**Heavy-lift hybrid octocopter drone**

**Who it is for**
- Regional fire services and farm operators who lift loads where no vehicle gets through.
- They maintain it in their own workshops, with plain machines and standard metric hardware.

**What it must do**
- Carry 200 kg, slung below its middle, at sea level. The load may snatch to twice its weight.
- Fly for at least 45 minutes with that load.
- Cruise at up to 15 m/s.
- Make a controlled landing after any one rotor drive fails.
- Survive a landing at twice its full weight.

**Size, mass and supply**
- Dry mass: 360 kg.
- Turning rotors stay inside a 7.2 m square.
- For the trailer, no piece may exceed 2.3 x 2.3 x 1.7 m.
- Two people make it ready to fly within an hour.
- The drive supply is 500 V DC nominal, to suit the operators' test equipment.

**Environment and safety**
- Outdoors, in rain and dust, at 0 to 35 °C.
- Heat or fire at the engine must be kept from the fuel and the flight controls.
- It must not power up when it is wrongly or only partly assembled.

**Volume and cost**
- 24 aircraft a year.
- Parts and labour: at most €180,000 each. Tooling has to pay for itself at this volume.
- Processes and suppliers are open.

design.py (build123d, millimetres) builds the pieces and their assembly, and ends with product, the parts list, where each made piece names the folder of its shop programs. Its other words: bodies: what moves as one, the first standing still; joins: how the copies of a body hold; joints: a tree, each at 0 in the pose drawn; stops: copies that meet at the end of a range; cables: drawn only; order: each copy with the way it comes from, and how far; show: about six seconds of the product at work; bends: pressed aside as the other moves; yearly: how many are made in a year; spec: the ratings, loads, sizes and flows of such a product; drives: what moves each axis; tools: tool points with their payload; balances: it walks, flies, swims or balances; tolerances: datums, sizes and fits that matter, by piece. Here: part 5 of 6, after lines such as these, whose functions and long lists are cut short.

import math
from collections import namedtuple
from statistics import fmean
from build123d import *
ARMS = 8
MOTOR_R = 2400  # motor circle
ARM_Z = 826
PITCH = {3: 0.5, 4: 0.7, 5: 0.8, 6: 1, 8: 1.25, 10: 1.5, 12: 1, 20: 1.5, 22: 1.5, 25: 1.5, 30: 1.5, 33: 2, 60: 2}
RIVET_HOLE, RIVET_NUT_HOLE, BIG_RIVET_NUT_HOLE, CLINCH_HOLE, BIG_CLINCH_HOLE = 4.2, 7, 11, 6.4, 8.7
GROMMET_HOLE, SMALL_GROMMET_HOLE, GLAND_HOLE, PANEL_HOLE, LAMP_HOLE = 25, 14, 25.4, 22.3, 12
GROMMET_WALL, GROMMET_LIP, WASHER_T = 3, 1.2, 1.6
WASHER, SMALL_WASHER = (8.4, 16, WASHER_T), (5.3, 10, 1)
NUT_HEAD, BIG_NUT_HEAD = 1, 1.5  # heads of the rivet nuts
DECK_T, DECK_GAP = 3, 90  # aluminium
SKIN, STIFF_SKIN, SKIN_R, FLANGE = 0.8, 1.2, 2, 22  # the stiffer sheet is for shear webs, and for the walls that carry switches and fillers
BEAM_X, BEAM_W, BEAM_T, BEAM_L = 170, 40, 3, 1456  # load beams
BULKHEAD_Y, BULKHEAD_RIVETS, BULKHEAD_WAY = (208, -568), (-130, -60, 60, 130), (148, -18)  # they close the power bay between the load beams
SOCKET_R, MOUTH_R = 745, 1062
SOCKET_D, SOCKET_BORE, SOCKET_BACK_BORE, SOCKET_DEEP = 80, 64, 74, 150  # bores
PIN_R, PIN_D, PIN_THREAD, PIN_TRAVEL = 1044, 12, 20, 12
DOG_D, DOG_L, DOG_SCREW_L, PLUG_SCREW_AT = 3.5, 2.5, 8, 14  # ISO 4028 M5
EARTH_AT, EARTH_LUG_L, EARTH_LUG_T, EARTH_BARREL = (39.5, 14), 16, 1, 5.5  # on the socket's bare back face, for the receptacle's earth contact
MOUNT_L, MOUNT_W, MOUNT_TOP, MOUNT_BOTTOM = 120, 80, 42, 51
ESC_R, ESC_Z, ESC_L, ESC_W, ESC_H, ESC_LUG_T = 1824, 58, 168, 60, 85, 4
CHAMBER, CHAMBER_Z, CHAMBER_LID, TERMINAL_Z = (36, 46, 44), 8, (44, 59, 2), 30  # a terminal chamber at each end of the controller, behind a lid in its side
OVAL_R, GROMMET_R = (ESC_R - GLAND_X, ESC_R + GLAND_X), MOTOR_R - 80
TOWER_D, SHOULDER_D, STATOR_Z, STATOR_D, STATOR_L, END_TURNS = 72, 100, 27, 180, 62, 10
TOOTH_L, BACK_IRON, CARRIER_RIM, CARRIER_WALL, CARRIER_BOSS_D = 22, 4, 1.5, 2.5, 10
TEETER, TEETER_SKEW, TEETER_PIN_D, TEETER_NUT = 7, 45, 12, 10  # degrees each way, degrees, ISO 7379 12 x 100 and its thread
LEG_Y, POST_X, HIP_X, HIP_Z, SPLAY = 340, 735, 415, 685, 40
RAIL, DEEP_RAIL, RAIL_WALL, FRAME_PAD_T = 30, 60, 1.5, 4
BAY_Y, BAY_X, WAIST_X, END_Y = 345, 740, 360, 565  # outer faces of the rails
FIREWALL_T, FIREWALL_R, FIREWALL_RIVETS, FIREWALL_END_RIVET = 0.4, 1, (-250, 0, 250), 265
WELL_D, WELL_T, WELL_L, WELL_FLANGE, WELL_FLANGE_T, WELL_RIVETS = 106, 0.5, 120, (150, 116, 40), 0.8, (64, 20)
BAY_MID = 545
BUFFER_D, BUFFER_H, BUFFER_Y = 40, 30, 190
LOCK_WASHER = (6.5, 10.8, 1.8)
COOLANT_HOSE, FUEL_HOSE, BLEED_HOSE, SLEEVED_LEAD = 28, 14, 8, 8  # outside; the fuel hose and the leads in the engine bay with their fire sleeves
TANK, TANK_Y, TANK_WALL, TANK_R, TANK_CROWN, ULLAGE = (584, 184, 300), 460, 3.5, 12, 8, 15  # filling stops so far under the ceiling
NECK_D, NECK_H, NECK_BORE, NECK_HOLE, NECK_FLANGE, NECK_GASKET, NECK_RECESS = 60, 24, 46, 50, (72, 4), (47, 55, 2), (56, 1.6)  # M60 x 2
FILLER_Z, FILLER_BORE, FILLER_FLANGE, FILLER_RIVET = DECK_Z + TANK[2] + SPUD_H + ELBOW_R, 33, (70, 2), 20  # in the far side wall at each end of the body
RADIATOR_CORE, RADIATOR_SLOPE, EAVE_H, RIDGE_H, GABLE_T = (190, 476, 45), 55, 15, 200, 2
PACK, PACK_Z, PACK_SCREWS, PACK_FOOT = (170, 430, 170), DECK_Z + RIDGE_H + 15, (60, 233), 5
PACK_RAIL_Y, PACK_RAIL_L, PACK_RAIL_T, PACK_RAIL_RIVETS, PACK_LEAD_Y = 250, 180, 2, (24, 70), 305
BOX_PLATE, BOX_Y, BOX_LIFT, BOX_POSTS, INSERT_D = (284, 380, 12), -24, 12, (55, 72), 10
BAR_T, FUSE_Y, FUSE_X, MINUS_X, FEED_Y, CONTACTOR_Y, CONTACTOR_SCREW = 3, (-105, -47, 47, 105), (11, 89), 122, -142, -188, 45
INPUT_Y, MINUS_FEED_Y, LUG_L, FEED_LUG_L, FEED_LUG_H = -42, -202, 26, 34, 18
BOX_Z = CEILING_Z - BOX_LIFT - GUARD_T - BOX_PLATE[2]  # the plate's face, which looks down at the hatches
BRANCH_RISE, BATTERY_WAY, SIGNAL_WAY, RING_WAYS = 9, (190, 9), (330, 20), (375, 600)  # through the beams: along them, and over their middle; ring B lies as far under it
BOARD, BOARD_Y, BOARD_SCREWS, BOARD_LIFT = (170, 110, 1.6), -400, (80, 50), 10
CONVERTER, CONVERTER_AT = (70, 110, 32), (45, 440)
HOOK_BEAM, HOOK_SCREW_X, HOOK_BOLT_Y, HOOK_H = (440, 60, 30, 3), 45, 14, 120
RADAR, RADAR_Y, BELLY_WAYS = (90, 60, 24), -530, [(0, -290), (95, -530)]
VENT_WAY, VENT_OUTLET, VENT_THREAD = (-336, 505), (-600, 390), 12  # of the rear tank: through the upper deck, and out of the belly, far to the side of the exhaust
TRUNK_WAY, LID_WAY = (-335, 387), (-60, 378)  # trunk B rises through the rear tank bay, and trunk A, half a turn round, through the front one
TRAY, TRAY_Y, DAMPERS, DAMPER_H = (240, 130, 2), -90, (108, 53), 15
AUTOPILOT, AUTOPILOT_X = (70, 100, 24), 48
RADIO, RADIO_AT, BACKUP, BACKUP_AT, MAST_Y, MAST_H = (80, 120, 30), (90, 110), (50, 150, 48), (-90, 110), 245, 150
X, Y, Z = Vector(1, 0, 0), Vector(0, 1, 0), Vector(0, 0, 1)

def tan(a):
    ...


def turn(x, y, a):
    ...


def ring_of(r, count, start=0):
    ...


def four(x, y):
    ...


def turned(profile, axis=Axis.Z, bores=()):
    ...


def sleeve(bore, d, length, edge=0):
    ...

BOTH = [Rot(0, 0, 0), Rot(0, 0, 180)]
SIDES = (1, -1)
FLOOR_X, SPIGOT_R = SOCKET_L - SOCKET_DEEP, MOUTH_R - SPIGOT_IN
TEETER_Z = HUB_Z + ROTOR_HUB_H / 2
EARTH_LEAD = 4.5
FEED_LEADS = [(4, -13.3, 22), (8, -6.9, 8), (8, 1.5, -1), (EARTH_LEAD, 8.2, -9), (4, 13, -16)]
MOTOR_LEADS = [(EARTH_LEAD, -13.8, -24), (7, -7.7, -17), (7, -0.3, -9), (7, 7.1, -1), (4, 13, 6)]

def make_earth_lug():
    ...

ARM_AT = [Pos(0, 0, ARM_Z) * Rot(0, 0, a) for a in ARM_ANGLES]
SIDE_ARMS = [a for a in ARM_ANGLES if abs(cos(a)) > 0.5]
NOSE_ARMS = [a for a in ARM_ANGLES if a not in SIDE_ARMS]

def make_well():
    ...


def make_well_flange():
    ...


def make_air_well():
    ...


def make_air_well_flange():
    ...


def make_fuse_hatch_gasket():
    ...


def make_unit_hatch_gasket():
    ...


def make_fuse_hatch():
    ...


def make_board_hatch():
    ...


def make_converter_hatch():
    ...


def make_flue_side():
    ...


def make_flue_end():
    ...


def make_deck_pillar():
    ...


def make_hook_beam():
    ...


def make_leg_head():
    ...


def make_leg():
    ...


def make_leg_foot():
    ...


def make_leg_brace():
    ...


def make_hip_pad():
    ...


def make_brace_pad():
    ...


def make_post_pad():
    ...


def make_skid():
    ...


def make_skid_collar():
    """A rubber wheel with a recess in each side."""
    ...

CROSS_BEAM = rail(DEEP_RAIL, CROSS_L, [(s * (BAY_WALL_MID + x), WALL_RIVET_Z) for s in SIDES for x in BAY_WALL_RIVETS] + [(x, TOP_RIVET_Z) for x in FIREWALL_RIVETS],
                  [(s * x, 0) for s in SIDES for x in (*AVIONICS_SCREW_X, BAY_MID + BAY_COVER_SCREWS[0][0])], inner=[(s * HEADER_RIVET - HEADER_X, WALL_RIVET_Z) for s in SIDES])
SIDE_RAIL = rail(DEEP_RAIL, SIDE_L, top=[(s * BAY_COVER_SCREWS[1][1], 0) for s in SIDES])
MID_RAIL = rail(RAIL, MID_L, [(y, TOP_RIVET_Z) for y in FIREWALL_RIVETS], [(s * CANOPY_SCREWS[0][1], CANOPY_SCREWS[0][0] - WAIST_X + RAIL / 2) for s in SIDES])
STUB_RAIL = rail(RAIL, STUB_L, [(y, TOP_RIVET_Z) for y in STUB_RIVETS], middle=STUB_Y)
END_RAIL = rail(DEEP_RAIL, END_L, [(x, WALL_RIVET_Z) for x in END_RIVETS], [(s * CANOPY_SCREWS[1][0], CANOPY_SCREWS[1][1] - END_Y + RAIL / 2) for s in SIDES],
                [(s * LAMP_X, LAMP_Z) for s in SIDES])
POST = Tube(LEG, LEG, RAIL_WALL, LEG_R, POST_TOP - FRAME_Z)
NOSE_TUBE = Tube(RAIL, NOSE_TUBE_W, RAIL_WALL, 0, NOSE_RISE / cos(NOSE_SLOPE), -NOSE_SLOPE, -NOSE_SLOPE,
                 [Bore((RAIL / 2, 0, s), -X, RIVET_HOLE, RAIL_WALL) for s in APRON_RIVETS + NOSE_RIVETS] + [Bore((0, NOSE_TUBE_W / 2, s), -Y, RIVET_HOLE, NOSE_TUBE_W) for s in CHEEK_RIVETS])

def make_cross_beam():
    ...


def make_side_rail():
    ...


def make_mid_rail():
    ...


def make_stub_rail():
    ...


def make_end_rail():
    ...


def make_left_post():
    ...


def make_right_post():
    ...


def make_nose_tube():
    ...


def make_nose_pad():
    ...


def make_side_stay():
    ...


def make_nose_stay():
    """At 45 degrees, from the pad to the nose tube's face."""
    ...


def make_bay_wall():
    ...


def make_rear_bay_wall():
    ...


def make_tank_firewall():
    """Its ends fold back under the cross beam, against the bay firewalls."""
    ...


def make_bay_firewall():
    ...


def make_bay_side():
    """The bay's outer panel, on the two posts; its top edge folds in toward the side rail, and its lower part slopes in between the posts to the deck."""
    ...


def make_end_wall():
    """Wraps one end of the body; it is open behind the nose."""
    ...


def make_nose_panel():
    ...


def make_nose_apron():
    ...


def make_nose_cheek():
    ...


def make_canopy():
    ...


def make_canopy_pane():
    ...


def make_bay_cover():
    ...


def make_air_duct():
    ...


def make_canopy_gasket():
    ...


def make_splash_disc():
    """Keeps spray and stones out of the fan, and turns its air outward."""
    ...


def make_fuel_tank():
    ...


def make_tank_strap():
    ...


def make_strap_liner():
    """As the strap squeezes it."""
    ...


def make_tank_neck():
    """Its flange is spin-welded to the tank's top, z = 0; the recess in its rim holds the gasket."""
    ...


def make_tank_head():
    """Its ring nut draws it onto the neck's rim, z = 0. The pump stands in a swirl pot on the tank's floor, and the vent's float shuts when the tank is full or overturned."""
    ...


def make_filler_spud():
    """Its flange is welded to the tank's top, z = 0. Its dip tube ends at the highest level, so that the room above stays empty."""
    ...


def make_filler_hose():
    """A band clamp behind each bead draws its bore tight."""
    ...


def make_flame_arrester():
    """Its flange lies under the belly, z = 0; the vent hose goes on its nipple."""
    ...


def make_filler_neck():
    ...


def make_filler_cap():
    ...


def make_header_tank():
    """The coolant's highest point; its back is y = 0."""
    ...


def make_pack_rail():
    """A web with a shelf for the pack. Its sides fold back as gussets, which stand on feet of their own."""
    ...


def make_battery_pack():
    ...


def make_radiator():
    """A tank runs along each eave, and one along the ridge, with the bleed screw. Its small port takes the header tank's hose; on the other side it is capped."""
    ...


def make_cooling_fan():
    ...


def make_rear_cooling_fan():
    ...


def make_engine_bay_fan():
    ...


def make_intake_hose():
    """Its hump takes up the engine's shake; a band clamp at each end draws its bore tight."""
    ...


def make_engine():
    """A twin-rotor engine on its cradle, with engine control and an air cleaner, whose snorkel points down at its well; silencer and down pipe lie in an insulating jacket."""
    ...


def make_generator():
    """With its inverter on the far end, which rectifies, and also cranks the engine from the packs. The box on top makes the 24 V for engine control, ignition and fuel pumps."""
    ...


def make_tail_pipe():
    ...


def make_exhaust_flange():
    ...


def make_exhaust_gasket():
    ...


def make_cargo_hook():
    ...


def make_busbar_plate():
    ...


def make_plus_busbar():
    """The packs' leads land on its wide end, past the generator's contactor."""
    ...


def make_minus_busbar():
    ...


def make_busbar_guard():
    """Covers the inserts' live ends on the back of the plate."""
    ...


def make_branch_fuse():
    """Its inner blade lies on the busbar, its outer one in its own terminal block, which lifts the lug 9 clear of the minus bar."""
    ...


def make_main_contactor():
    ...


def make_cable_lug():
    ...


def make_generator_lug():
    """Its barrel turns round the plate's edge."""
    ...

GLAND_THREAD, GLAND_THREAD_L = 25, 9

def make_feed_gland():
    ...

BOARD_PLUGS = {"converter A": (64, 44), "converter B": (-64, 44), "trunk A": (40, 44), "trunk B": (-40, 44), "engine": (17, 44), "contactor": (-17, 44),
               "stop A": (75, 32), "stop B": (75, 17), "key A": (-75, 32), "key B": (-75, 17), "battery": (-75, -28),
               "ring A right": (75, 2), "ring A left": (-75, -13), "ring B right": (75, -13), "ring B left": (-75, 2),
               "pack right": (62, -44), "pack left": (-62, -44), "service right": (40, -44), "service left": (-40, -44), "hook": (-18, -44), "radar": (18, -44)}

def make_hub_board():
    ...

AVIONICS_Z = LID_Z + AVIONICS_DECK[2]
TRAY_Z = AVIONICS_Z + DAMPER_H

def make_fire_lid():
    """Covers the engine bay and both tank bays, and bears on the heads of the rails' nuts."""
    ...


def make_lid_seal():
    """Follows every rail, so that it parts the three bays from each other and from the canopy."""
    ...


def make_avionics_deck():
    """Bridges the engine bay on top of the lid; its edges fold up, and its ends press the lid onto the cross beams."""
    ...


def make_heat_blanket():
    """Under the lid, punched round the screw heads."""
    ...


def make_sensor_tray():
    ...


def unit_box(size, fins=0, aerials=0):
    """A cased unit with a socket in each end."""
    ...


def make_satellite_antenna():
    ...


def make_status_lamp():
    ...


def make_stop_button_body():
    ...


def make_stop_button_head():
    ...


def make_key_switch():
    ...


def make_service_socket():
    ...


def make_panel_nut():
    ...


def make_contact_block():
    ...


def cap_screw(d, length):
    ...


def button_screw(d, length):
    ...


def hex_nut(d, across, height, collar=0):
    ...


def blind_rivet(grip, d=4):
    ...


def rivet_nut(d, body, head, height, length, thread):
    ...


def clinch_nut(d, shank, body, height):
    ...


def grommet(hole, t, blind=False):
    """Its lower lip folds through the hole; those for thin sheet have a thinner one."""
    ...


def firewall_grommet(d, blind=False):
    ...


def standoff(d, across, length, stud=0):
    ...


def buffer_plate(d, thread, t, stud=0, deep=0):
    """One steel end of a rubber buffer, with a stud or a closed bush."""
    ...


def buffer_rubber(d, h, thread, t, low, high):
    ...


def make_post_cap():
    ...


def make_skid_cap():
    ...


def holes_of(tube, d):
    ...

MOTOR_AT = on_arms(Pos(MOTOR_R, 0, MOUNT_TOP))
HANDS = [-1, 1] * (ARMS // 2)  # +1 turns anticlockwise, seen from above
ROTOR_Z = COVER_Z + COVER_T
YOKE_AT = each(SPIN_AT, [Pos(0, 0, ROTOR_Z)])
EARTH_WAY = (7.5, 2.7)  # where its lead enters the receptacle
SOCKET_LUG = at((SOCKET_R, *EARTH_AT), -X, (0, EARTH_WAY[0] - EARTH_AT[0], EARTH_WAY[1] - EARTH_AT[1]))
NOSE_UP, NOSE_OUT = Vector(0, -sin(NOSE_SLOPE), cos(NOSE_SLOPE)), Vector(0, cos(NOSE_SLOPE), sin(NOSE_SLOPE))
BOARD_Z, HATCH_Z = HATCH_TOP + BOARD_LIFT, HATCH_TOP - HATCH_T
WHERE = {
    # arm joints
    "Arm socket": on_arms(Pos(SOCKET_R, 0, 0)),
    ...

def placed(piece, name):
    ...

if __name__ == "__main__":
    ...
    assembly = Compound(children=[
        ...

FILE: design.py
        *placed(blind_rivet(FIREWALL_T + DECK_T + BEAM_T), "Pan beam rivet"),  # Pan beam rivet
        *placed(blind_rivet(FIREWALL_T + DECK_T + STIFF_SKIN), "Pan bulkhead rivet"),  # Pan bulkhead rivet
        *placed(firewall_grommet(SLEEVED_LEAD), "Pan grommet"),  # Pan grommet
        *placed(make_well(), "Well"),  # Well
        *placed(make_well_flange(), "Well flange"),  # Well flange
        *placed(make_air_well(), "Air well"),  # Air well
        *placed(make_air_well_flange(), "Air well flange"),  # Air well flange
        *placed(blind_rivet(WELL_FLANGE_T + FIREWALL_T + DECK_T), "Well rivet"),  # Well rivet
        *placed(make_flue_side(), "Flue side"),  # Flue side
        *placed(make_flue_end(), "Flue end"),  # Flue end
        *placed(blind_rivet(DECK_T + SKIN), "Flue rivet"),  # Flue rivet
        *placed(make_fuse_hatch(), "Fuse hatch"),  # Fuse hatch
        *placed(make_board_hatch(), "Board hatch"),  # Board hatch
        *placed(make_converter_hatch(), "Converter hatch"),  # Converter hatch
        *placed(make_fuse_hatch_gasket(), "Fuse hatch gasket"),  # Fuse hatch gasket
        *placed(make_unit_hatch_gasket(), "Unit hatch gasket"),  # Unit hatch gasket
        *placed(button_screw(5, 10), "Hatch screw, nylon patch"),  # Hatch screw, nylon patch
        *placed(make_deck_pillar(), "Deck pillar"),  # Deck pillar
        *placed(cap_screw(8, 16), "Lower deck screw, thread lock"),  # Lower deck screw, thread lock
        *placed(cap_screw(8, 16), "Upper deck screw, thread lock"),  # Upper deck screw, thread lock
        *placed(turned(sleeve(*WASHER)), "Gear washer"),  # Gear washer
        *placed(cap_screw(8, 25), "Gear screw, thread lock"),  # Gear screw, thread lock
        *placed(turned(sleeve(*WASHER)), "Frame washer"),  # Frame washer
        *placed(cap_screw(8, 25), "Frame screw, thread lock"),  # Frame screw, thread lock
        *placed(blind_rivet(DECK_T + STIFF_SKIN), "Skirt rivet"),  # Skirt rivet
        *placed(blind_rivet(DECK_T + BEAM_T), "Beam rivet"),  # Beam rivet
        *placed(clinch_nut(5, CLINCH_HOLE, 8.7, 2), "Lower deck nut"),  # Lower deck nut
        *placed(clinch_nut(5, CLINCH_HOLE, 8.7, 2), "Upper deck nut"),  # Upper deck nut
        *placed(grommet(GROMMET_HOLE, BEAM_T), "Beam grommet"),  # Beam grommet
        *placed(grommet(GROMMET_HOLE, DECK_T), "Deck grommet"),  # Deck grommet
        *placed(grommet(SMALL_GROMMET_HOLE, DECK_T), "Small deck grommet"),  # Small deck grommet
        *placed(make_feed_gland(), "Feed gland"),  # Feed gland
        *placed(hex_nut(GLAND_THREAD, 30, 4), "Gland nut"),  # Gland nut
        *placed(make_hook_beam(), "Hook beam"),  # Hook beam
        *placed(turned(sleeve(8.4, 16, HOOK_BEAM[2] - 2 * HOOK_BEAM[3])), "Hook beam spacer"),  # Hook beam spacer
        *placed(cap_screw(8, 50), "Hook beam bolt"),  # Hook beam bolt
        *placed(hex_nut(8, 13, 6.8, 2.4), "Hook beam nut"),  # Hook beam nut
        *placed(make_cargo_hook(), "Cargo hook"),  # Cargo hook
        *placed(cap_screw(8, 45), "Hook screw, thread lock"),  # Hook screw, thread lock
        *placed(make_hip_pad(), "Hip pad"),  # Hip pad
        *placed(make_brace_pad(), "Brace pad"),  # Brace pad
        *placed(make_leg_head(), "Leg head"),  # Leg head
        *placed(make_leg(), "Leg"),  # Leg
        *placed(make_leg_foot(), "Leg foot"),  # Leg foot
        *placed(make_leg_brace(), "Leg brace"),  # Leg brace
        *placed(make_skid(), "Skid"),  # Skid
        *placed(make_skid_collar(), "Skid collar"),  # Skid collar
        *placed(make_skid_cap(), "Skid cap"),  # Skid cap
        *placed(make_post_pad(), "Post pad"),  # Post pad
        *placed(make_nose_pad(), "Nose pad"),  # Nose pad
        *placed(make_left_post(), "Left post"),  # Left post
        *placed(make_right_post(), "Right post"),  # Right post
        *placed(make_post_cap(), "Post cap"),  # Post cap
        *placed(make_cross_beam(), "Cross beam"),  # Cross beam
        *placed(make_side_rail(), "Side rail"),  # Side rail
        *placed(make_mid_rail(), "Mid rail"),  # Mid rail
        *placed(make_stub_rail(), "Stub rail"),  # Stub rail
        *placed(make_end_rail(), "End rail"),  # End rail
        *placed(make_nose_tube(), "Nose tube"),  # Nose tube
        *placed(make_side_stay(), "Side stay"),  # Side stay
        *placed(make_nose_stay(), "Nose stay"),  # Nose stay
        *placed(rivet_nut(5, 6.9, 10, NUT_HEAD, 12, 5.5), "Rail nut"),  # Rail nut
        *placed(make_bay_wall(), "Bay wall"),  # Bay wall
        *placed(make_rear_bay_wall(), "Rear bay wall"),  # Rear bay wall
        *placed(make_bay_side(), "Bay side"),  # Bay side
        *placed(make_end_wall(), "End wall"),  # End wall
        *placed(make_nose_panel(), "Nose panel"),  # Nose panel
        *placed(make_nose_apron(), "Nose apron"),  # Nose apron
        *placed(make_nose_cheek(), "Nose cheek"),  # Nose cheek
        *placed(make_tank_firewall(), "Tank firewall"),  # Tank firewall
        *placed(make_bay_firewall(), "Bay firewall"),  # Bay firewall
        *placed(blind_rivet(SKIN + RAIL_WALL), "Wall rivet"),  # Wall rivet
        *placed(blind_rivet(STIFF_SKIN + RAIL_WALL), "End wall rivet"),  # End wall rivet
        *placed(blind_rivet(SKIN + RAIL_WALL), "Post rivet"),  # Post rivet
        *placed(blind_rivet(DECK_T + SKIN), "Wall foot rivet"),  # Wall foot rivet
        *placed(blind_rivet(DECK_T + STIFF_SKIN), "End foot rivet"),  # End foot rivet
        *placed(blind_rivet(FIREWALL_T + RAIL_WALL), "Firewall rivet"),  # Firewall rivet
        *placed(blind_rivet(2 * FIREWALL_T + DECK_T), "Firewall foot rivet"),  # Firewall foot rivet
        *placed(blind_rivet(2 * FIREWALL_T), "Corner rivet"),  # Corner rivet
        *placed(firewall_grommet(COOLANT_HOSE), "Coolant grommet"),  # Coolant grommet
        *placed(firewall_grommet(FUEL_HOSE), "Fuel grommet"),  # Fuel grommet
        *placed(firewall_grommet(SLEEVED_LEAD), "Firewall grommet"),  # Firewall grommet
        *placed(firewall_grommet(BLEED_HOSE, blind=True), "Firewall plug"),  # Firewall plug
        *placed(make_canopy(), "Canopy"),  # Canopy
        *placed(make_canopy_pane(), "Canopy pane"),  # Canopy pane
        *placed(make_canopy_gasket(), "Canopy gasket"),  # Canopy gasket
        *placed(turned(sleeve(*SMALL_WASHER)), "Canopy washer"),  # Canopy washer
        *placed(make_bay_cover(), "Bay cover"),  # Bay cover
        *placed(button_screw(5, 16), "Cover screw, nylon patch"),  # Cover screw, nylon patch
        *placed(rivet_nut(8, 10.9, 16, BIG_NUT_HEAD, 19, 8), "Buffer nut"),  # Buffer nut
        *placed(buffer_plate(BUFFER_D, 8, 2, stud=23), "Engine buffer foot"),  # Engine buffer foot
        *placed(buffer_rubber(BUFFER_D, BUFFER_H, 8, 2, 0, 12), "Engine buffer rubber"),  # Engine buffer rubber
        *placed(buffer_plate(BUFFER_D, 8, 2, deep=12), "Engine buffer top"),  # Engine buffer top
        *placed(make_engine(), "Engine"),  # Engine
        *placed(make_generator(), "Generator"),  # Generator
        *placed(cap_screw(8, 20), "Engine screw, thread lock"),  # Engine screw, thread lock
        *placed(make_intake_hose(), "Intake hose"),  # Intake hose
        *placed(make_engine_bay_fan(), "Engine bay fan"),  # Engine bay fan
        *placed(cap_screw(5, 16), "Bay fan screw, thread lock"),  # Bay fan screw, thread lock
        *placed(make_exhaust_gasket(), "Exhaust gasket"),  # Exhaust gasket
        *placed(make_exhaust_flange(), "Exhaust flange"),  # Exhaust flange
        *placed(make_tail_pipe(), "Tail pipe"),  # Tail pipe
        *placed(turned(sleeve(*LOCK_WASHER)), "Exhaust lock washer"),  # Exhaust lock washer
        *placed(cap_screw(6, 16), "Exhaust screw"),  # Exhaust screw
        *placed(make_fuel_tank(), "Fuel tank"),  # Fuel tank
        *placed(make_tank_neck(), "Tank neck"),  # Tank neck
        *placed(turned(sleeve(*NECK_GASKET)), "Neck gasket"),  # Neck gasket
        *placed(make_tank_head(), "Tank head"),  # Tank head
        *placed(make_filler_spud(), "Filler spud"),  # Filler spud
        *placed(make_filler_hose(), "Filler hose"),  # Filler hose
        *placed(make_filler_neck(), "Filler neck"),  # Filler neck
        *placed(blind_rivet(FILLER_FLANGE[1] + STIFF_SKIN), "Filler rivet"),  # Filler rivet
        *placed(make_filler_cap(), "Filler cap"),  # Filler cap
        *placed(make_flame_arrester(), "Flame arrester"),  # Flame arrester
        *placed(hex_nut(VENT_THREAD, 16, 4), "Arrester nut"),  # Arrester nut
        *placed(make_tank_strap(), "Tank strap"),  # Tank strap
        *placed(make_strap_liner(), "Strap liner"),  # Strap liner
        *placed(cap_screw(5, 8), "Strap screw, thread lock"),  # Strap screw, thread lock
        *placed(make_radiator(), "Radiator"),  # Radiator
        *placed(cap_screw(5, 10), "Radiator screw, thread lock"),  # Radiator screw, thread lock
        *placed(make_header_tank(), "Header tank"),  # Header tank
        *placed(blind_rivet(2 + RAIL_WALL), "Header rivet"),  # Header rivet
        *placed(make_air_duct(), "Air duct"),  # Air duct
        *placed(button_screw(5, 10), "Duct screw, nylon patch"),  # Duct screw, nylon patch
        *placed(make_cooling_fan(), "Cooling fan"),  # Cooling fan
        *placed(button_screw(5, 10), "Fan screw, nylon patch"),  # Fan screw, nylon patch
        *placed(make_rear_cooling_fan(), "Rear cooling fan"),  # Rear cooling fan
        *placed(button_screw(5, 10), "Rear fan screw, nylon patch"),  # Rear fan screw, nylon patch
        *placed(make_splash_disc(), "Splash disc"),  # Splash disc
        *placed(button_screw(5, 10), "Disc screw, thread lock"),  # Disc screw, thread lock

        *placed(make_pack_rail(), "Pack rail"),  # Pack rail
        *placed(clinch_nut(6, BIG_CLINCH_HOLE, 11, 4), "Pack rail nut"),  # Pack rail nut
        *placed(blind_rivet(PACK_RAIL_T + DECK_T), "Pack rail rivet"),  # Pack rail rivet
        *placed(make_battery_pack(), "Battery pack"),  # Battery pack
        *placed(cap_screw(6, 12), "Pack screw, thread lock"),  # Pack screw, thread lock
        *placed(standoff(5, 8, BOX_LIFT, 8), "Busbar plate foot"),  # Busbar plate foot
        *placed(make_busbar_plate(), "Busbar plate"),  # Busbar plate
        *placed(make_earth_lug(), "Monitor earth lug"),  # Monitor earth lug
        *placed(cap_screw(5, 20), "Busbar plate screw, nylon patch"),  # Busbar plate screw, nylon patch
        *placed(turned(sleeve(6, INSERT_D, BOX_PLATE[2])), "Terminal insert"),  # Terminal insert
        *placed(make_plus_busbar(), "Plus busbar"),  # Plus busbar
        *placed(make_minus_busbar(), "Minus busbar"),  # Minus busbar
        *placed(make_branch_fuse(), "Branch fuse"),  # Branch fuse
        *placed(make_main_contactor(), "Main contactor"),  # Main contactor
        *placed(make_cable_lug(), "Cable lug"),  # Cable lug
        *placed(make_generator_lug(), "Generator lug"),  # Generator lug
        *placed(cap_screw(6, 16), "Terminal screw, nylon patch"),  # Terminal screw, nylon patch
        *placed(cap_screw(6, 25), "Fuse screw, nylon patch"),  # Fuse screw, nylon patch
        *placed(make_busbar_guard(), "Busbar guard"),  # Busbar guard
        *placed(unit_box(CONVERTER, fins=9), "Converter"),  # Converter
        *placed(cap_screw(4, 8), "Converter screw, thread lock"),  # Converter screw, thread lock
        *placed(standoff(3, 5.5, BOARD_LIFT), "Board standoff"),  # Board standoff
        *placed(cap_screw(3, 6), "Standoff screw, thread lock"),  # Standoff screw, thread lock
        *placed(make_hub_board(), "Hub board"),  # Hub board
        *placed(cap_screw(3, 6), "Board screw, thread lock"),  # Board screw, thread lock
        *placed(unit_box(RADAR), "Height radar"),  # Height radar
        *placed(cap_screw(4, 10), "Radar screw, nylon patch"),  # Radar screw, nylon patch
        *placed(make_lid_seal(), "Lid seal"),  # Lid seal
        *placed(make_fire_lid(), "Fire lid"),  # Fire lid
        *placed(make_avionics_deck(), "Avionics deck"),  # Avionics deck
        *placed(cap_screw(5, 16), "Avionics deck screw, thread lock"),  # Avionics deck screw, thread lock
        *placed(make_heat_blanket(), "Heat blanket"),  # Heat blanket
        *placed(grommet(GROMMET_HOLE, FIREWALL_T), "Trunk grommet"),  # Trunk grommet
        *placed(buffer_rubber(DAMPER_H, DAMPER_H, 4, 1.5, 5, 5), "Damper rubber"),  # Damper rubber
        *placed(buffer_plate(DAMPER_H, 4, 1.5, deep=5), "Damper end"),  # Damper end
        *placed(button_screw(4, 6), "Damper screw, thread lock"),  # Damper screw, thread lock
        *placed(make_sensor_tray(), "Sensor tray"),  # Sensor tray
        *placed(unit_box(AUTOPILOT), "Autopilot"),  # Autopilot
        *placed(button_screw(4, 8), "Autopilot screw, thread lock"),  # Autopilot screw, thread lock
        *placed(unit_box(RADIO, 7, 2), "Radio"),  # Radio
        *placed(unit_box(BACKUP), "Backup battery"),  # Backup battery
        *placed(make_satellite_antenna(), "Satellite antenna"),  # Satellite antenna
        *placed(button_screw(4, 8), "Unit screw, nylon patch"),  # Unit screw, nylon patch
        *placed(make_status_lamp(), "Status lamp"),  # Status lamp
        *placed(hex_nut(LAMP_HOLE, 16, 4), "Lamp nut"),  # Lamp nut
        *placed(make_stop_button_body(), "Stop button body"),  # Stop button body
        *placed(make_stop_button_head(), "Stop button head"),  # Stop button head
        *placed(make_contact_block(), "Stop button contacts"),  # Stop button contacts
        *placed(make_key_switch(), "Key switch"),  # Key switch
        *placed(make_contact_block(), "Key switch contacts"),  # Key switch contacts
        *placed(make_service_socket(), "Service socket"),  # Service socket
        *placed(make_panel_nut(), "Panel nut"),  # Panel nut
    ])

# ================================================================ the product
STRONG, ALLOY, SHEET, STAINLESS = "aluminium 7075-T6", "aluminium 6061-T6", "aluminium 5052-H32", "stainless steel 304"
# Black screws are of class 10.9 and have a zinc-flake coat, for the weather; the clinch nuts are the hardened kind that 7075 needs
ANODISED, POWDER, BLACK_PAINT, BLACK_STEEL, YELLOW = "#1c1c1e anodised", "#1c1c1e paint", "black paint", "blackened steel", "#eeb00c plastic"
MOTOR = "frameless outrunner motor 180 x 62, 500 V, 15 kW, 70 N m, Hall sensors and thermistor"
LIFT_BEARING, TOP_BEARING = "angular contact ball bearing 7206 2RS, 30 x 62 x 16", "deep groove ball bearing 6206 2RS, 30 x 62 x 16"
GENSET = "generator set: liquid-cooled twin-rotor petrol engine, starter-generator with two-way inverter, 500 V DC 140 kW, own 24 V 400 W supply, air cleaner with snorkel, insulated silencer, three fused fan outputs"
TANK_HEAD = "in-tank pump module with ring nut M60 x 2: 24 V 60 W pump in a swirl pot, non-return and shut-off valve, level sender, fill-limit and roll-over vent valve"
BUFFER, DAMPER = "oil-resistant engine mount 40 x 30, M8 stud and M8 bush", "soft vibration damper 15 x 15, two M4 bushes"
STOP, KEY = "emergency stop button 22 mm, 40 mm head, twist release, 2 NC", "sealed key switch for a 22 mm hole, on and off, 3 NO"
PLUNGER = "index plunger M20x1.5 with short thread, pin 12, travel 12, rest position, stainless"
CONNECTOR = "blind-mate {}, 2 x 100 A 1000 V DC, finger-proof, leading earth, two trailing inserts of 5 signal contacts, floating, with coding pin"
CONTROLLER = "motor controller, three-phase inverter 400-600 V DC, 40 A, 100 A peak, link discharge, two isolated CAN ports, IP67, two terminal chambers with lids and split glands"
ISOLATOR = "hollow all-attitude mount 16 x 24 for M5 and a 4 mm lug, high-damping silicone gel, 3 N/mm each way, for 0.5 kg, travel 4 mm along and 1.5 across, with snubbing washers"
PROPELLER = "two-blade propeller 67 x 30 inch, {}, teetering hub with dry bushes for a 12 mm pin"
EARTH_LUG = "crimp ring lug 6 mm2, M5, tinned copper"
RIVET_GRIPS = {6: "1 to 3", 8: "3 to 5", 10: "5 to 6.5"}
STEEL_RIVET_GRIPS = {5: "0.5 to 1.5", 6: "1 to 2.5", 8: "2.5 to 4.5", 10: "4.5 to 6.5"}


def xyz(v):
    return [round(c, 3) + 0.0 for c in Vector(v)]


def made(folder, material, finish, **more):
    return {"folder": folder, "material": material, "finish": finish, **more}


def unit(name, material, finish, grams, **more):
    return {"bought": name, "material": material, "finish": finish, "grams": grams, **more}


def rivet(length):
    return unit(f"blind rivet 4 x {length}, dome head, black aluminium, for {RIVET_GRIPS[length]} mm", "aluminium AlMg3.5", ANODISED, 0.7, set=True)


def steel_rivet(length):
    return unit(f"stainless blind rivet 4 x {length}, dome head, for {STEEL_RIVET_GRIPS[length]} mm", STAINLESS, "stainless steel", round(0.7 + 0.08 * length, 1), set=True)


def male(d, z0, z1):
    return {"male": True, "d": d, "pitch": PITCH[d], "from": [0, 0, z0], "to": [0, 0, z1]}


def female(d, z0, z1):
    return {**male(d, z0, z1), "male": False}


def tapped(bores):
    return [{"male": False, "d": b.d, "pitch": PITCH[b.d], "from": xyz(b.at), "to": xyz(Vector(b.at) + b.way * b.thread)} for b in bores if b.thread]


def dog_screw():
    return unit("dog-point set screw ISO 4028 M5x8, stainless", STAINLESS, "stainless steel", 0.8, threads=[male(5, 0, DOG_SCREW_L - DOG_L)])


def fire_grommet(d, grams):
    return unit(f"fire-resistant silicone grommet for a {d + 2 * GROMMET_WALL} mm hole, {d + 2 * GROMMET_WALL} x {d}, 0.5 mm panel", "silicone", "black rubber", grams, flexible=True)


def copies(name, k=0, of=1):
    """The copies of a piece; or the kth of so many equal shares of them."""
    share = len(WHERE[name]) // of
    return [f"{name}-{i + 1}" for i in range(k * share, (k + 1) * share)]


def place_of(copy):
    name, number = copy.rsplit("-", 1)
    return WHERE[name][int(number) - 1]


def spot(place, *point):
    return (place * Pos(*point)).position


def heading(place, way=Z):
    return spot(place, way) - place.position


def nearest(copy, name):
    return min(copies(name), key=lambda other: (place_of(other).position - place_of(copy).position).length)


def joined(first, second, how):
    """Each copy of the first to the copy of the second that lies nearest."""
    return [[copy, nearest(copy, second), how] for copy in copies(first)]


def put(what, way=Z, travel=60, **more):
    return [{"put": copies(what) if isinstance(what, str) else what, "from": xyz(way), "travel": travel, **more}]


def by_path(what, *moves):
    return [{"put": what, "path": [xyz(move) for move in moves]}]


def drive_in(what, travel=40, sign=1):
    """Fasteners, each along its own axis: one step for each direction."""
    ways = {}
    for copy in copies(what) if isinstance(what, str) else what:
        ways.setdefault(tuple(xyz(heading(place_of(copy), sign * Z))), []).append(copy)
    return [step for way, group in ways.items() for step in put(group, way, travel)]


def group(name, *steps):
    return [{"group": name, "steps": [step for part in steps for step in part]}]


def propeller(k):
    return f"{'Anticlockwise' if HANDS[k] > 0 else 'Clockwise'} propeller-{k // 2 + 1}"


ARM_PIECES = ["Arm tube", "Arm spigot", "Root rivet", "Spigot seal", "Arm plug", "Plug screw, thread lock", "Crush sleeve", "Tube edging", "Tube grommet", "Controller saddle",
              "Saddle screw, thread lock", "Motor controller", "Controller lid", "Isolator spool", "Isolator rubber", "Controller screw, thread lock",
              "Motor mount", "Mount screw, thread lock", "Cross bolt", "Cross bolt nut",
              "Motor screw, thread lock", "Motor base", "Stator dowel", "Stator core", "Stator screw, thread lock", "Stator winding", "Lift bearing outer ring", "Top bearing outer ring",
              "Wave spring", "Outer spacer", "Circlip"]
ROTOR_PIECES = ["Motor shaft", "Lift bearing inner ring", "Top bearing inner ring", "Inner spacer", "Shaft locknut", "Motor bell", "Magnet ring", "Ring screw, thread lock",
                "Bell screw, thread lock", "Bell cover", "Bell cover screw, thread lock", "Teeter yoke", "Hub screw, thread lock", "Teeter bumper", "Teeter pin", "Teeter nut"]
LEVER_TURN, ARM_OUT = 180, SOCKET_DEEP + 30
BODIES, JOINTS, STOPS, BENDS = {"hub": []}, [], [], []
for k, place in enumerate(ARM_AT):
    n, out, side = k + 1, xyz(heading(place, X)), xyz(heading(place, -Y))
    BODIES |= {f"arm {n}": [c for name in ARM_PIECES for c in copies(name, k, ARMS)], f"pin {n}": [f"Arm pin-{n}"], f"lever {n}": [f"Clamp lever-{n}"],
               f"rotor {n}": [c for name in ROTOR_PIECES for c in copies(name, k, ARMS)], f"blades {n}": [propeller(k)]}
    JOINTS += [
        {"name": f"pin {n}", "type": "slide", "on": "hub", "moves": f"pin {n}", "at": xyz(WHERE["Arm pin"][k].position), "axis": side, "range": [0, PIN_TRAVEL]},
        {"name": f"lever {n}", "type": "screw", "on": "hub", "moves": f"lever {n}", "at": xyz(WHERE["Clamp lever"][k].position), "axis": side, "pitch": PITCH[8], "range": [0, LEVER_TURN]},
        {"name": f"arm {n}", "type": "slide", "on": "hub", "moves": f"arm {n}", "at": xyz(spot(place, MOUTH_R, 0, 0)), "axis": out, "range": [0, ARM_OUT], "comes_out": True,
         "after": {f"pin {n}": PIN_TRAVEL, f"lever {n}": LEVER_TURN}, "holds_by": [f"Arm socket-{n}", f"Arm spigot-{n}"]},
        {"name": f"rotor {n}", "type": "hinge", "on": f"arm {n}", "moves": f"rotor {n}", "at": xyz(spot(MOTOR_AT[k], 0, 0, ROTOR_Z)), "axis": [0, 0, HANDS[k]]},
        {"name": f"teeter {n}", "type": "hinge", "on": f"rotor {n}", "moves": f"blades {n}", "at": xyz(spot(YOKE_AT[k], 0, 0, TEETER_Z)),
         "axis": [round(c, 6) for c in heading(YOKE_AT[k], X)], "range": [-TEETER, TEETER], "holds_by": [f"Teeter bumper-{2 * n}", propeller(k)]}]
    STOPS += [{"joint": f"teeter {n}", "at": s * TEETER, "between": [propeller(k), f"Teeter yoke-{n}"]} for s in SIDES]
    BENDS += [[bumper, propeller(k)] for bumper in copies("Teeter bumper", k, ARMS)]


def in_step(first, second, how):
    """Copy by copy, or several copies of the first to each of the second."""
    count = len(WHERE[second])
    return [[copy, other, how] for k, other in enumerate(copies(second)) for copy in copies(first, k, count)]


def touching(first, second, how, reach):
    """Copies of two rails whose ends lie on the other: those with an end within reach of the other's axis."""
    (a, tube_a), (b, tube_b) = first, second
    return [[p, q, how] for p in copies(a) for q in copies(b) for end in (0, tube_a.length)
            for local in [spot(place_of(q).inverse(), spot(place_of(p), 0, 0, end))] if math.hypot(local.X, local.Y) < reach and -reach < local.Z < tube_b.length + reach]


GEAR_WELDS = [j for pair in (("Leg head", "Hip pad"), ("Leg", "Leg head"), ("Leg foot", "Leg"), ("Leg foot", "Skid"), ("Leg brace", "Leg"), ("Leg brace", "Brace pad")) for j in in_step(*pair, "weld")]
POSTS = [("Left post", POST), ("Right post", POST)]
CROSS, SIDE, MID, STUB, END = ("Cross beam", CROSS_BEAM), ("Side rail", SIDE_RAIL), ("Mid rail", MID_RAIL), ("Stub rail", STUB_RAIL), ("End rail", END_RAIL)
FRAME_WELDS = [j for a, b in [(CROSS, POSTS[0]), (CROSS, POSTS[1]), (SIDE, POSTS[0]), (SIDE, POSTS[1]), (MID, CROSS),
                              (STUB, CROSS), (END, STUB), (("Nose tube", NOSE_TUBE), END)] for j in touching(a, b, "weld", 40)] \
    + [j for pair in (("Left post", "Post pad"), ("Right post", "Post pad"), ("Side stay", "Post pad"), ("Left post", "Side stay"), ("Right post", "Side stay"),
                      ("Nose tube", "Nose pad"), ("Nose stay", "Nose pad"), ("Nose stay", "Nose tube")) for j in joined(*pair, "weld")]
RAIL_OF_NUT = [copy for name, tube in (CROSS, SIDE, MID, END) for copy in copies(name) for _ in holes_of(tube, RIVET_NUT_HOLE)]
LOWER_PINS, UPPER_PINS = ([copy for copy in copies("Shear pin") if (place_of(copy).position.Z > ARM_Z) == upper] for upper in (False, True))
# The welds in metal are TIG fillets, and stay as welded. Glue is epoxy, with glass beads of 0.2 that centre the arms' stubs; it is elastic on the skids and the pane,
# and self-adhesive on liners, seals, gaskets and the blanket. Rivet nuts are upset in their holes: crimp
JOINS = GEAR_WELDS + FRAME_WELDS + [j for pair in (("Tail pipe", "Exhaust flange"), ("Well", "Well flange"), ("Air well", "Air well flange"), ("Tank neck", "Fuel tank"), ("Filler spud", "Fuel tank")) for j in in_step(*pair, "weld")] \
    + [j for pair in (("Arm spigot", "Arm tube"), ("Crush sleeve", "Arm tube"), ("Spigot seal", "Arm plug"), ("Magnet ring", "Motor bell"), ("Teeter bumper", "Teeter yoke"), ("Skid collar", "Skid"), ("Skid cap", "Skid"),
                      ("Strap liner", "Tank strap"), ("Fuse hatch gasket", "Fuse hatch"), ("Canopy pane", "Canopy"), ("Heat blanket", "Fire lid"), ("Lid seal", "Fire lid")) for j in in_step(*pair, "glue")] \
    + joined("Board hatch", "Unit hatch gasket", "glue") + joined("Converter hatch", "Unit hatch gasket", "glue") \
    + [j for pair in (("Guide pin", "Arm socket"), ("Shear pin", "Arm socket"), ("Stator dowel", "Motor base"), ("Lift bearing inner ring", "Motor shaft"), ("Top bearing inner ring", "Motor shaft"),
                      ("Lower deck nut", "Lower deck"), ("Upper deck nut", "Upper deck"), ("Pack rail nut", "Pack rail")) for j in in_step(*pair, "press")] \
    + [[pin, copies(deck)[0], "press"] for deck, pins in (("Lower deck", LOWER_PINS), ("Upper deck", UPPER_PINS)) for pin in pins] \
    + joined("Left post", "Post cap", "press") + joined("Right post", "Post cap", "press") \
    + [[nut, rail, "crimp"] for nut, rail in zip(copies("Rail nut"), RAIL_OF_NUT)] + in_step("Buffer nut", "Upper deck", "crimp") + in_step("Circlip", "Motor base", "snap") \
    + [j for pair in (("Motor mount", "Arm tube"), ("Controller saddle", "Arm tube"), ("Filler hose", "Filler spud"), ("Filler hose", "Filler neck"))
       for j in in_step(*pair, "clamp")] + joined("Intake hose", "Well", "clamp") + joined("Intake hose", "Engine", "clamp")


# ---------------------------------------------------------------- order of assembly
def arm_steps(k):
    n, out, side = k + 1, heading(ARM_AT[k], X), heading(ARM_AT[k], Y)

    def of(*names):
        return [copy for name in names for copy in copies(name, k, ARMS)]
    upper_clip, lower_clip = of("Circlip")
    # The shaft goes into the bell first: it runs in both bearings, on its draw bar, before the magnets reach the stator.
    return group(f"bell {n}", put(of("Motor bell")), put(of("Magnet ring"), -Z), drive_in(of("Ring screw, thread lock"), 20), put(of("Motor shaft"), -Z, 150), put(of("Bell screw, thread lock"))) + group(
        f"motor {n}", put(of("Motor base")), put(of("Stator dowel")), put(of("Stator core", "Stator winding"), Z, 110), put(of("Stator screw, thread lock"), -Z),
        put(of("Top bearing outer ring", "Top bearing inner ring"), -Z, 110), put(of("Wave spring"), -Z, 110), put(of("Outer spacer"), -Z, 110), put([upper_clip], -Z), put(of("Inner spacer"), -Z, 110),
        put(of("Lift bearing outer ring", "Lift bearing inner ring"), -Z), put([lower_clip], -Z), put([f"@bell {n}"], Z, 150), put(of("Shaft locknut"), -Z),
        put(of("Bell cover")), put(of("Bell cover screw, thread lock")), put(of("Teeter yoke")), put(of("Hub screw, thread lock"), Z, 70), put(of("Teeter bumper"))) + group(
        f"controller {n}", put(of("Motor controller", "Controller lid")),
        [step for parts, (x, _) in zip(zip(of("Isolator spool"), of("Isolator rubber")), four(1, 1)) for step in put(list(parts), out * x, 30)]) + group(
        f"arm {n}", put(of("Arm tube")), put(of("Arm spigot"), -out, 150), drive_in(of("Root rivet"), 30), put(of("Crush sleeve"), out, 140), put(of("Arm plug"), -out),
        drive_in(of("Plug screw, thread lock"), 20), put(of("Spigot seal"), -out), put(of("Controller saddle"), out, 800), put(of("Saddle screw, thread lock"), -side, 70),
        put(of("Tube edging", "Tube grommet")), put([f"@controller {n}"]), put(of("Controller screw, thread lock")),
        put(of("Motor mount"), out, 140), put(of("Cross bolt"), -side, 120), put(of("Cross bolt nut"), side), put(of("Mount screw, thread lock"), -side, 70),
        put([f"@motor {n}"]), put(of("Motor screw, thread lock"), -Z)) \
        + put([f"@arm {n}"], out, ARM_OUT) + put(of("Pin housing", "Arm pin"), -side) + put(of("Clamp lever"), -side, 70)


def gear_steps(k):
    def of(name):
        return copies(name, k, 2)
    return group(f"gear {k + 1}", put(of("Skid")), put(of("Leg foot")), put(of("Leg")), put(of("Leg head")), put(of("Leg brace")), put(of("Hip pad")), put(of("Brace pad")),
                 [{"put": [collar], "along": of("Skid")[0]} for collar in of("Skid collar")], drive_in(of("Skid cap"))) + put([f"@gear {k + 1}"], -Z)


def past_the_posts(name, way):
    """The screws round the posts come in beside the rails, legs and skids; the others come straight."""
    where = {copy: place_of(copy).position for copy in copies(name)}
    aside = {copy: (-0.08 * p.X, -0.2 * p.Y, 0) if abs(p.X) < POST_X else (0.1 * p.X, 0, 0) for copy, p in where.items() if abs(p.X) > BAY_MID}
    return put([copy for copy in where if copy not in aside], way, 700) + [step for copy, move in aside.items() for step in by_path([copy], way * 40, move, way * 700)]


def outward(name, way, travel=60):
    """Pieces of the two halves of the body, each from its own side."""
    return [step for k, half in enumerate(BOTH) for step in put(copies(name, k, 2), heading(half, way), travel)]


LOWER_RIVETS, UPPER_RIVETS = ([copy for name in ("Skirt rivet", "Beam rivet", "Bulkhead rivet", "Pan beam rivet", "Pan bulkhead rivet") for copy in copies(name)
                               if (place_of(copy).position.Z > ARM_Z) == upper] for upper in (False, True))
LOWER_GROMMETS, UPPER_GROMMETS = ([copy for name in ("Deck grommet", "Small deck grommet") for copy in copies(name) if (place_of(copy).position.Z > ARM_Z) == upper] for upper in (False, True))
WELL_GROUPS = [(well.lower().replace("-", " "), well, flange) for kind in ("Well", "Air well") for well, flange in zip(copies(kind), copies(f"{kind} flange"))]
UPPER_DECK_STEPS = group("busbars", put("Busbar plate"), put("Terminal insert", -Z), put("Plus busbar", -Z), put("Minus busbar", -Z), put("Branch fuse", -Z), put("Main contactor", -Z),
                         put("Cable lug", -Z), put("Generator lug", -Z), put("Terminal screw, nylon patch", -Z), put("Fuse screw, nylon patch", -Z), put("Busbar guard")) \
    + [step for name, well, flange in WELL_GROUPS for step in group(name, put([well]), put([flange], Z, 30))] \
    + group("upper deck", put("Upper deck"), drive_in("Upper deck nut"), put("Floor pan"), put(UPPER_GROMMETS + copies("Pan grommet")), put("Feed gland"), put("Gland nut", -Z),
            put(copies("Deck stiffener")[:4]), put(copies("Stiffener rivet") + copies("Pan stiffener rivet")), *[put([f"@{name}"], Z, 130) for name, _, _ in WELL_GROUPS], put("Well rivet"),
            put("Engine bay fan"), put("Bay fan screw, thread lock"), put("Flue side", -Z, 100), put("Flue end", -Z, 100), put("Flue rivet"),
            put("Busbar plate foot", -Z), put(["@busbars"], -Z), put("Monitor earth lug", -Z), put("Busbar plate screw, nylon patch", -Z)) \
    + put(["@upper deck"], Z, 130)
HATCH_STEPS = group("board", put("Board hatch"), put(copies("Unit hatch gasket", 0, 2)), put("Board standoff"), put("Standoff screw, thread lock", -Z), put("Hub board"), put("Board screw, thread lock")) \
    + group("converters", put("Converter hatch"), put(copies("Unit hatch gasket", 1, 2)), put("Converter"), put("Converter screw, thread lock", -Z)) \
    + [step for k in range(2) for step in group(f"fuse hatch {k + 1}", put(copies("Fuse hatch", k, 2)), put(copies("Fuse hatch gasket", k, 2)))] \
    + [step for name in ("board", "converters", "fuse hatch 1", "fuse hatch 2") for step in put([f"@{name}"], -Z)] + put("Hatch screw, nylon patch", -Z)
HUB_STEPS = [step for k, place in enumerate(ARM_AT) for step in group(
    f"socket {k + 1}", put(copies("Arm socket", k, ARMS)), put(copies("Arm receptacle", k, ARMS), heading(place, X), 200),
    drive_in(copies("Receptacle screw, thread lock", k, ARMS) + copies("Guide pin", k, ARMS)), drive_in(copies("Socket earth lug", k, ARMS)), drive_in(copies("Earth screw, nylon patch", k, ARMS)))] \
    + put("Lower deck") + drive_in("Lower deck nut") + put(LOWER_GROMMETS) + put("Flame arrester", -Z) + put("Arrester nut") + [step for k in range(ARMS) for step in put([f"@socket {k + 1}"])] \
    + put("Lower deck screw, thread lock", -Z) + put(LOWER_PINS, -Z) + put("Hub skirt") + put("Load beam") + put("Bulkhead", Z, 100) + put(LOWER_RIVETS, -Z) + drive_in("Beam grommet", 60) \
    + drive_in(copies("Bulkhead grommet") + copies("Vent plug")) \
    + put("Hook beam", -Z) + [step for copy in copies("Hook beam spacer") for step in put([copy], X * math.copysign(1, place_of(copy).position.X), HOOK_BEAM[0] / 2)] \
    + put("Hook beam bolt", -Z) + [step for nut in copies("Hook beam nut") for step in by_path([nut], (0, 0, 20), (math.copysign(60, place_of(nut).position.X), 0, 0), (0, 0, 120))] + put("Cargo hook", -Z) + put("Hook screw, thread lock") \
    + put("Height radar", -Z) + put("Radar screw, nylon patch") + put("Deck pillar") + UPPER_DECK_STEPS \
    + put("Upper deck screw, thread lock") + put(UPPER_PINS) + put(UPPER_RIVETS) + put("Buffer nut") \
    + gear_steps(0) + gear_steps(1) + past_the_posts("Gear washer", -Z) + past_the_posts("Gear screw, thread lock", -Z)
FRAME_STEPS = put("Bay firewall") + put("Tank firewall", Z, 450) + put("Firewall foot rivet") + drive_in("Corner rivet", 20) \
    + group("frame", put(copies("Cross beam")[:1]), put(copies("Mid rail"), -Y), put(copies("Cross beam")[1:], -Y), put("Stub rail"), put("End rail"), put("Nose tube", -Z),
            put(copies("Left post") + copies("Right post"), -Z), put("Side rail"), put(copies("Post pad") + copies("Nose pad"), -Z),
            outward("Side stay", X), outward("Nose stay", Y), put("Rail nut"), put("Post cap")) + put(["@frame"], Z, 450) \
    + past_the_posts("Frame washer", Z) + past_the_posts("Frame screw, thread lock", Z) \
    + drive_in("Firewall rivet", 20) + put(copies("Deck stiffener")[4:], Z, 450) + put("Chock rivet") + drive_in([copy for kind in ("Coolant", "Fuel", "Firewall") for copy in copies(f"{kind} grommet")] + copies("Firewall plug")) \
    + put("Rear bay wall", Y, 30) + put("Bay wall", -Y, 30) + [step for k, s in enumerate(SIDES) for step in by_path(copies("Bay side", k, 2), (0, 0, 4), (s * 90, 0, 0))] \
    + outward("Nose panel", NOSE_OUT) + outward("Nose apron", NOSE_OUT) \
    + [step for copy in copies("Nose cheek") for step in put([copy], X * math.copysign(1, place_of(copy).position.X), 12)] + put("End wall", Z, 450) + drive_in(copies("Wall rivet") + copies("End wall rivet") + copies("Post rivet"), 20) \
    + put(copies("Wall foot rivet") + copies("End foot rivet")) \
    + drive_in(copies("Stop button body") + copies("Stop button head") + copies("Key switch") + copies("Service socket")) + drive_in("Panel nut") \
    + drive_in(copies("Stop button contacts") + copies("Key switch contacts"), sign=-1)
PLANT_STEPS = [step for k in range(4) for step in put([copies(f"Engine buffer {part}")[k] for part in ("foot", "rubber", "top")])] \
    + by_path(copies("Intake hose"), (0, 0, 30), (-30, 0, 0), (0, 0, 450)) + by_path(copies("Engine") + copies("Generator"), (0, 0, 170), (0, -20, 0), (0, 0, 400)) + put("Engine screw, thread lock") \
    + group("exhaust", put("Exhaust flange"), put("Tail pipe", -Z)) + put("Exhaust gasket", -Z) + put(["@exhaust"], -Z) + put("Exhaust lock washer", -Z, 20) + put("Exhaust screw", -Z) \
    + [step for k, s in enumerate(SIDES) for step in group(f"tank {k + 1}", *[put(copies(name, k, 2)) for name in ("Fuel tank", "Tank neck", "Filler spud")], put(copies("Filler hose", k, 2), -s * X))
       + by_path([f"@tank {k + 1}"], (0, 0, 30), (0, s * ((BAY_Y + END_Y - RAIL) / 2 - TANK_Y), 0), (0, 0, 450))] \
    + [step for k in range(4) for step in group(f"strap {k + 1}", put(copies("Tank strap", k, 4)), put(copies("Strap liner", k, 4), -Z, 320)) + put([f"@strap {k + 1}"], Z, 450)] \
    + put("Strap screw, thread lock") + put("Neck gasket") + put("Tank head", Z, 420) + drive_in("Filler neck", 100) + drive_in("Filler rivet", 20) + drive_in("Filler cap") \
    + drive_in("Status lamp") + drive_in("Lamp nut", 20) \
    + put("Radiator", Z, 450) + put("Radiator screw, thread lock") \
    + [step for k, place in enumerate(WHERE["Pack rail"]) for step in group(f"pack rail {k + 1}", put(copies("Pack rail", k, 4)), put(copies("Pack rail nut", k, 4), -Z, 20))
       + by_path([f"@pack rail {k + 1}"], Z * (RIDGE_H + 5), heading(place, -20 * Y), Z * 250)] \
    + put("Pack rail rivet") + put("Header tank", Z, 180) + drive_in("Header rivet", 20) \
    + [step for k in range(2) for step in group(f"cooler {k + 1}", put(copies("Cooling fan", k, 2)), put(copies("Splash disc", k, 2), -Z), put(copies("Disc screw, thread lock", k, 2), -Z),
                                                put(copies("Air duct", k, 2)), put(copies("Fan screw, nylon patch", k, 2)), drive_in(copies("Rear cooling fan", k, 2), 120),
                                                drive_in(copies("Rear fan screw, nylon patch", k, 2), 20)) + put([f"@cooler {k + 1}"], -Z, 30)] + put("Duct screw, nylon patch", -Z, 15)
DAMPER_ENDS, DAMPER_SCREWS = ([copies(name, k, 2) for k in range(2)] for name in ("Damper end", "Damper screw, thread lock"))
AVIONICS_STEPS = group("tray", put("Sensor tray"), put("Autopilot"), put("Autopilot screw, thread lock", -Z)) + group(
    "avionics", put("Fire lid"), put("Avionics deck"), put("Trunk grommet"), [step for parts in zip(copies("Damper rubber"), *DAMPER_ENDS) for step in put(list(parts))], put(DAMPER_SCREWS[0], -Z),
    put(copies("Radio") + copies("Backup battery") + copies("Satellite antenna")), put("Unit screw, nylon patch", -Z), put(["@tray"]), put(DAMPER_SCREWS[1]), put("Heat blanket", -Z), put("Lid seal", -Z)) \
    + put(["@avionics"]) + put("Avionics deck screw, thread lock")
# Leads and hoses are drawn in as each room is closed; the order names only the pieces
ORDER = HUB_STEPS + FRAME_STEPS + PLANT_STEPS + AVIONICS_STEPS + HATCH_STEPS + [step for k in range(ARMS) for step in arm_steps(k)] + put("Battery pack", Z, 400) + put("Pack screw, thread lock") \
    + put([propeller(k) for k in range(ARMS)]) + drive_in("Teeter pin", 130) + drive_in("Teeter nut") + put("Canopy gasket", Z, 200) + put("Canopy washer") \
    + group("canopy", put("Canopy"), put("Canopy pane")) + put(["@canopy"], Z, 200) + put("Bay cover") + put("Cover screw, nylon patch")


# ---------------------------------------------------------------- cables and hoses
ORANGE, BLACK, GREEN, RED = (f"{colour} rubber" for colour in ("orange", "black", "green", "red"))  # red is a fire sleeve
PLUG_BACK, RECEPTACLE_BACK = SPIGOT_R + 28, MOUTH_R - SOCKET_DEEP - 32
LEAD_Z, SIGNAL_Z, BLOCK_Z, BLOCK_Y = ARM_Z + BRANCH_RISE, ARM_Z + SIGNAL_WAY[1], BOX_Z - 19, CONTACTOR_Y + INPUT_Y
PACK_PLUG, LANE_Z = (-PACK[1] / 2 - 22, PACK_Z + PACK[2] - 50), ARM_Z + BULKHEAD_WAY[1]
LOOP_X, LOOP_Z, PLUS_Y = 260, (955, 1110), -219  # the generator's leads hang side by side in one wide loop: it takes up the shake of the set, and their fields cancel
BEAM_LANE = BEAM_X + 36  # the leads that run along a load beam lie in its open side, clear of the wells
SOCKET_Z = 12  # of the cased units, over their base
PILOT_Z, PILOT_FRONT, PILOT_REAR, UNIT_Z = TRAY_Z + TRAY[2] + SOCKET_Z, TRAY_Y - AUTOPILOT[1] / 2 - 6, TRAY_Y + AUTOPILOT[1] / 2 + 6, AVIONICS_Z + SOCKET_Z


def cable(d, finish, corners, body="hub", place=Location()):
    """Straight runs through the corners, bent to three and a half diameters."""
    spots = [spot(place, *corner) for corner in corners]
    ways = [(b - a).normalized() for a, b in zip(spots, spots[1:])]
    through = [(spots[0], ways[0])]
    for corner, before, after in zip(spots[1:], ways, ways[1:]):
        reach = d * max(3.5 * tan(before.get_angle(after) / 2), 0.8)
        through += [(corner - before * reach, before), (corner + after * reach, after)]
    return {"d": d, "finish": finish, "through": [[body, xyz(p), xyz(way)] for p, way in through + [(spots[-1], ways[-1])]]}


def to_board(plug, z=SIGNAL_Z):
    x, y = BOARD_PLUGS[plug]
    return [(x, BOARD_Y + y, z), (x, BOARD_Y + y, BOARD_Z + BOARD[2])]


def to_receptacle(angle, v, z):
    return [(*turn(r, v, angle), ARM_Z + z) for r in (SOCKET_R - 60, RECEPTACLE_BACK)]


def lug_end(place):
    return tuple(spot(place, LUG_L, 0, 5))

def arm_cables(k):
    """From the plug to the controller's inner terminals, and from its outer ones to the motor; the earth lead ends on the stator's iron."""
    top, winding, core = ESC_Z + TERMINAL_Z, MOUNT_TOP + STATOR_Z - END_TURNS, MOTOR_R - STATOR_D / 2 + TOOTH_L + BACK_IRON / 2
    runs = [(d, [(PLUG_BACK, 0, z), (OVAL_R[0] + u, 0, z), (OVAL_R[0] + u, 0, top)]) for d, u, z in FEED_LEADS]
    for (d, u, z), (w, v) in zip(MOTOR_LEADS, [turn(6, 0, -68), *ring_of(5.5, 4)[:3], turn(6, 0, -112)]):
        x, low = GROMMET_R + w, -w - 8
        end = [(x, v, MOUNT_TOP - 2), (core, v, winding - 2), (core, v, MOUNT_TOP + STATOR_Z)] if d == EARTH_LEAD else [(x, v, winding)]
        runs += [(d, [(OVAL_R[1] + u, 0, top), (OVAL_R[1] + u, 0, z), (GROMMET_R - 250, 0, z), (GROMMET_R - 160, 1.2 * v, z), (GROMMET_R - 70, v, low), (x, v, low)] + end)]
    bond = [(SOCKET_R - EARTH_BARREL / 2, *EARTH_WAY), (RECEPTACLE_BACK, *EARTH_WAY)]
    return [cable(d, GREEN if d == EARTH_LEAD else BLACK, corners, f"arm {k + 1}", ARM_AT[k]) for d, corners in runs] \
        + [cable(EARTH_LEAD, GREEN, [tuple(spot(SOCKET_LUG, EARTH_LUG_L, 0, EARTH_BARREL / 2))] + bond, "hub", ARM_AT[k])]


def side_arms(s):
    """From the nose to the tail; s is +1 on the right."""
    return [90 - s * (90 - a) for a in (-NOSE_ARMS[0], -SIDE_ARMS[0], SIDE_ARMS[0], NOSE_ARMS[0])]


def ring_cables(ring, up):
    """One CAN bus with its interlock loop: from the board through the receptacles of one side, across the tail, and back along the other side. Ring A lies high, and ring B low."""
    z, way = ARM_Z + up * SIGNAL_WAY[1], -RING_WAYS[0] - 6
    ends = {(a, t): to_receptacle(a, 4 * s * t, 13 * up) for s in SIDES for a in side_arms(s) for t in SIDES}
    runs, tail = [], [[(s * RING_WAYS[1] / tan(NOSE_ARMS[0]), RING_WAYS[1], z)] + ends[side_arms(s)[-1], 1] for s in SIDES]
    for s, hand in zip(SIDES, ("right", "left")):
        angles = side_arms(s)
        runs += [ends[angles[0], -1][::-1] + [(s * (BEAM_X + 65), way, z), (s * (BEAM_X - 30), way, z)] + to_board(f"ring {ring} {hand}", max(z, ARM_Z - 10))]
        runs += [ends[a, 1][::-1] + past + ends[b, -1] for a, b, past in zip(angles, angles[1:], ([], [(s * 700, -t * 170, z) for t in SIDES], []))]
    return [cable(5, BLACK, run) for run in runs + [tail[0][::-1] + tail[1]]]


def through_tank_bay(s, u, v, low, high):
    """From between the decks up to the canopy, u and v off the middle of its grommets; s is +1 at the rear."""
    (x, y), (lid_x, lid_y) = TRUNK_WAY, LID_WAY
    return [(s * (a + u), s * (b + v), z) for a, b, z in ((x, y, low), (x, y, high), (lid_x, lid_y, high), (lid_x, lid_y, PILOT_Z))]
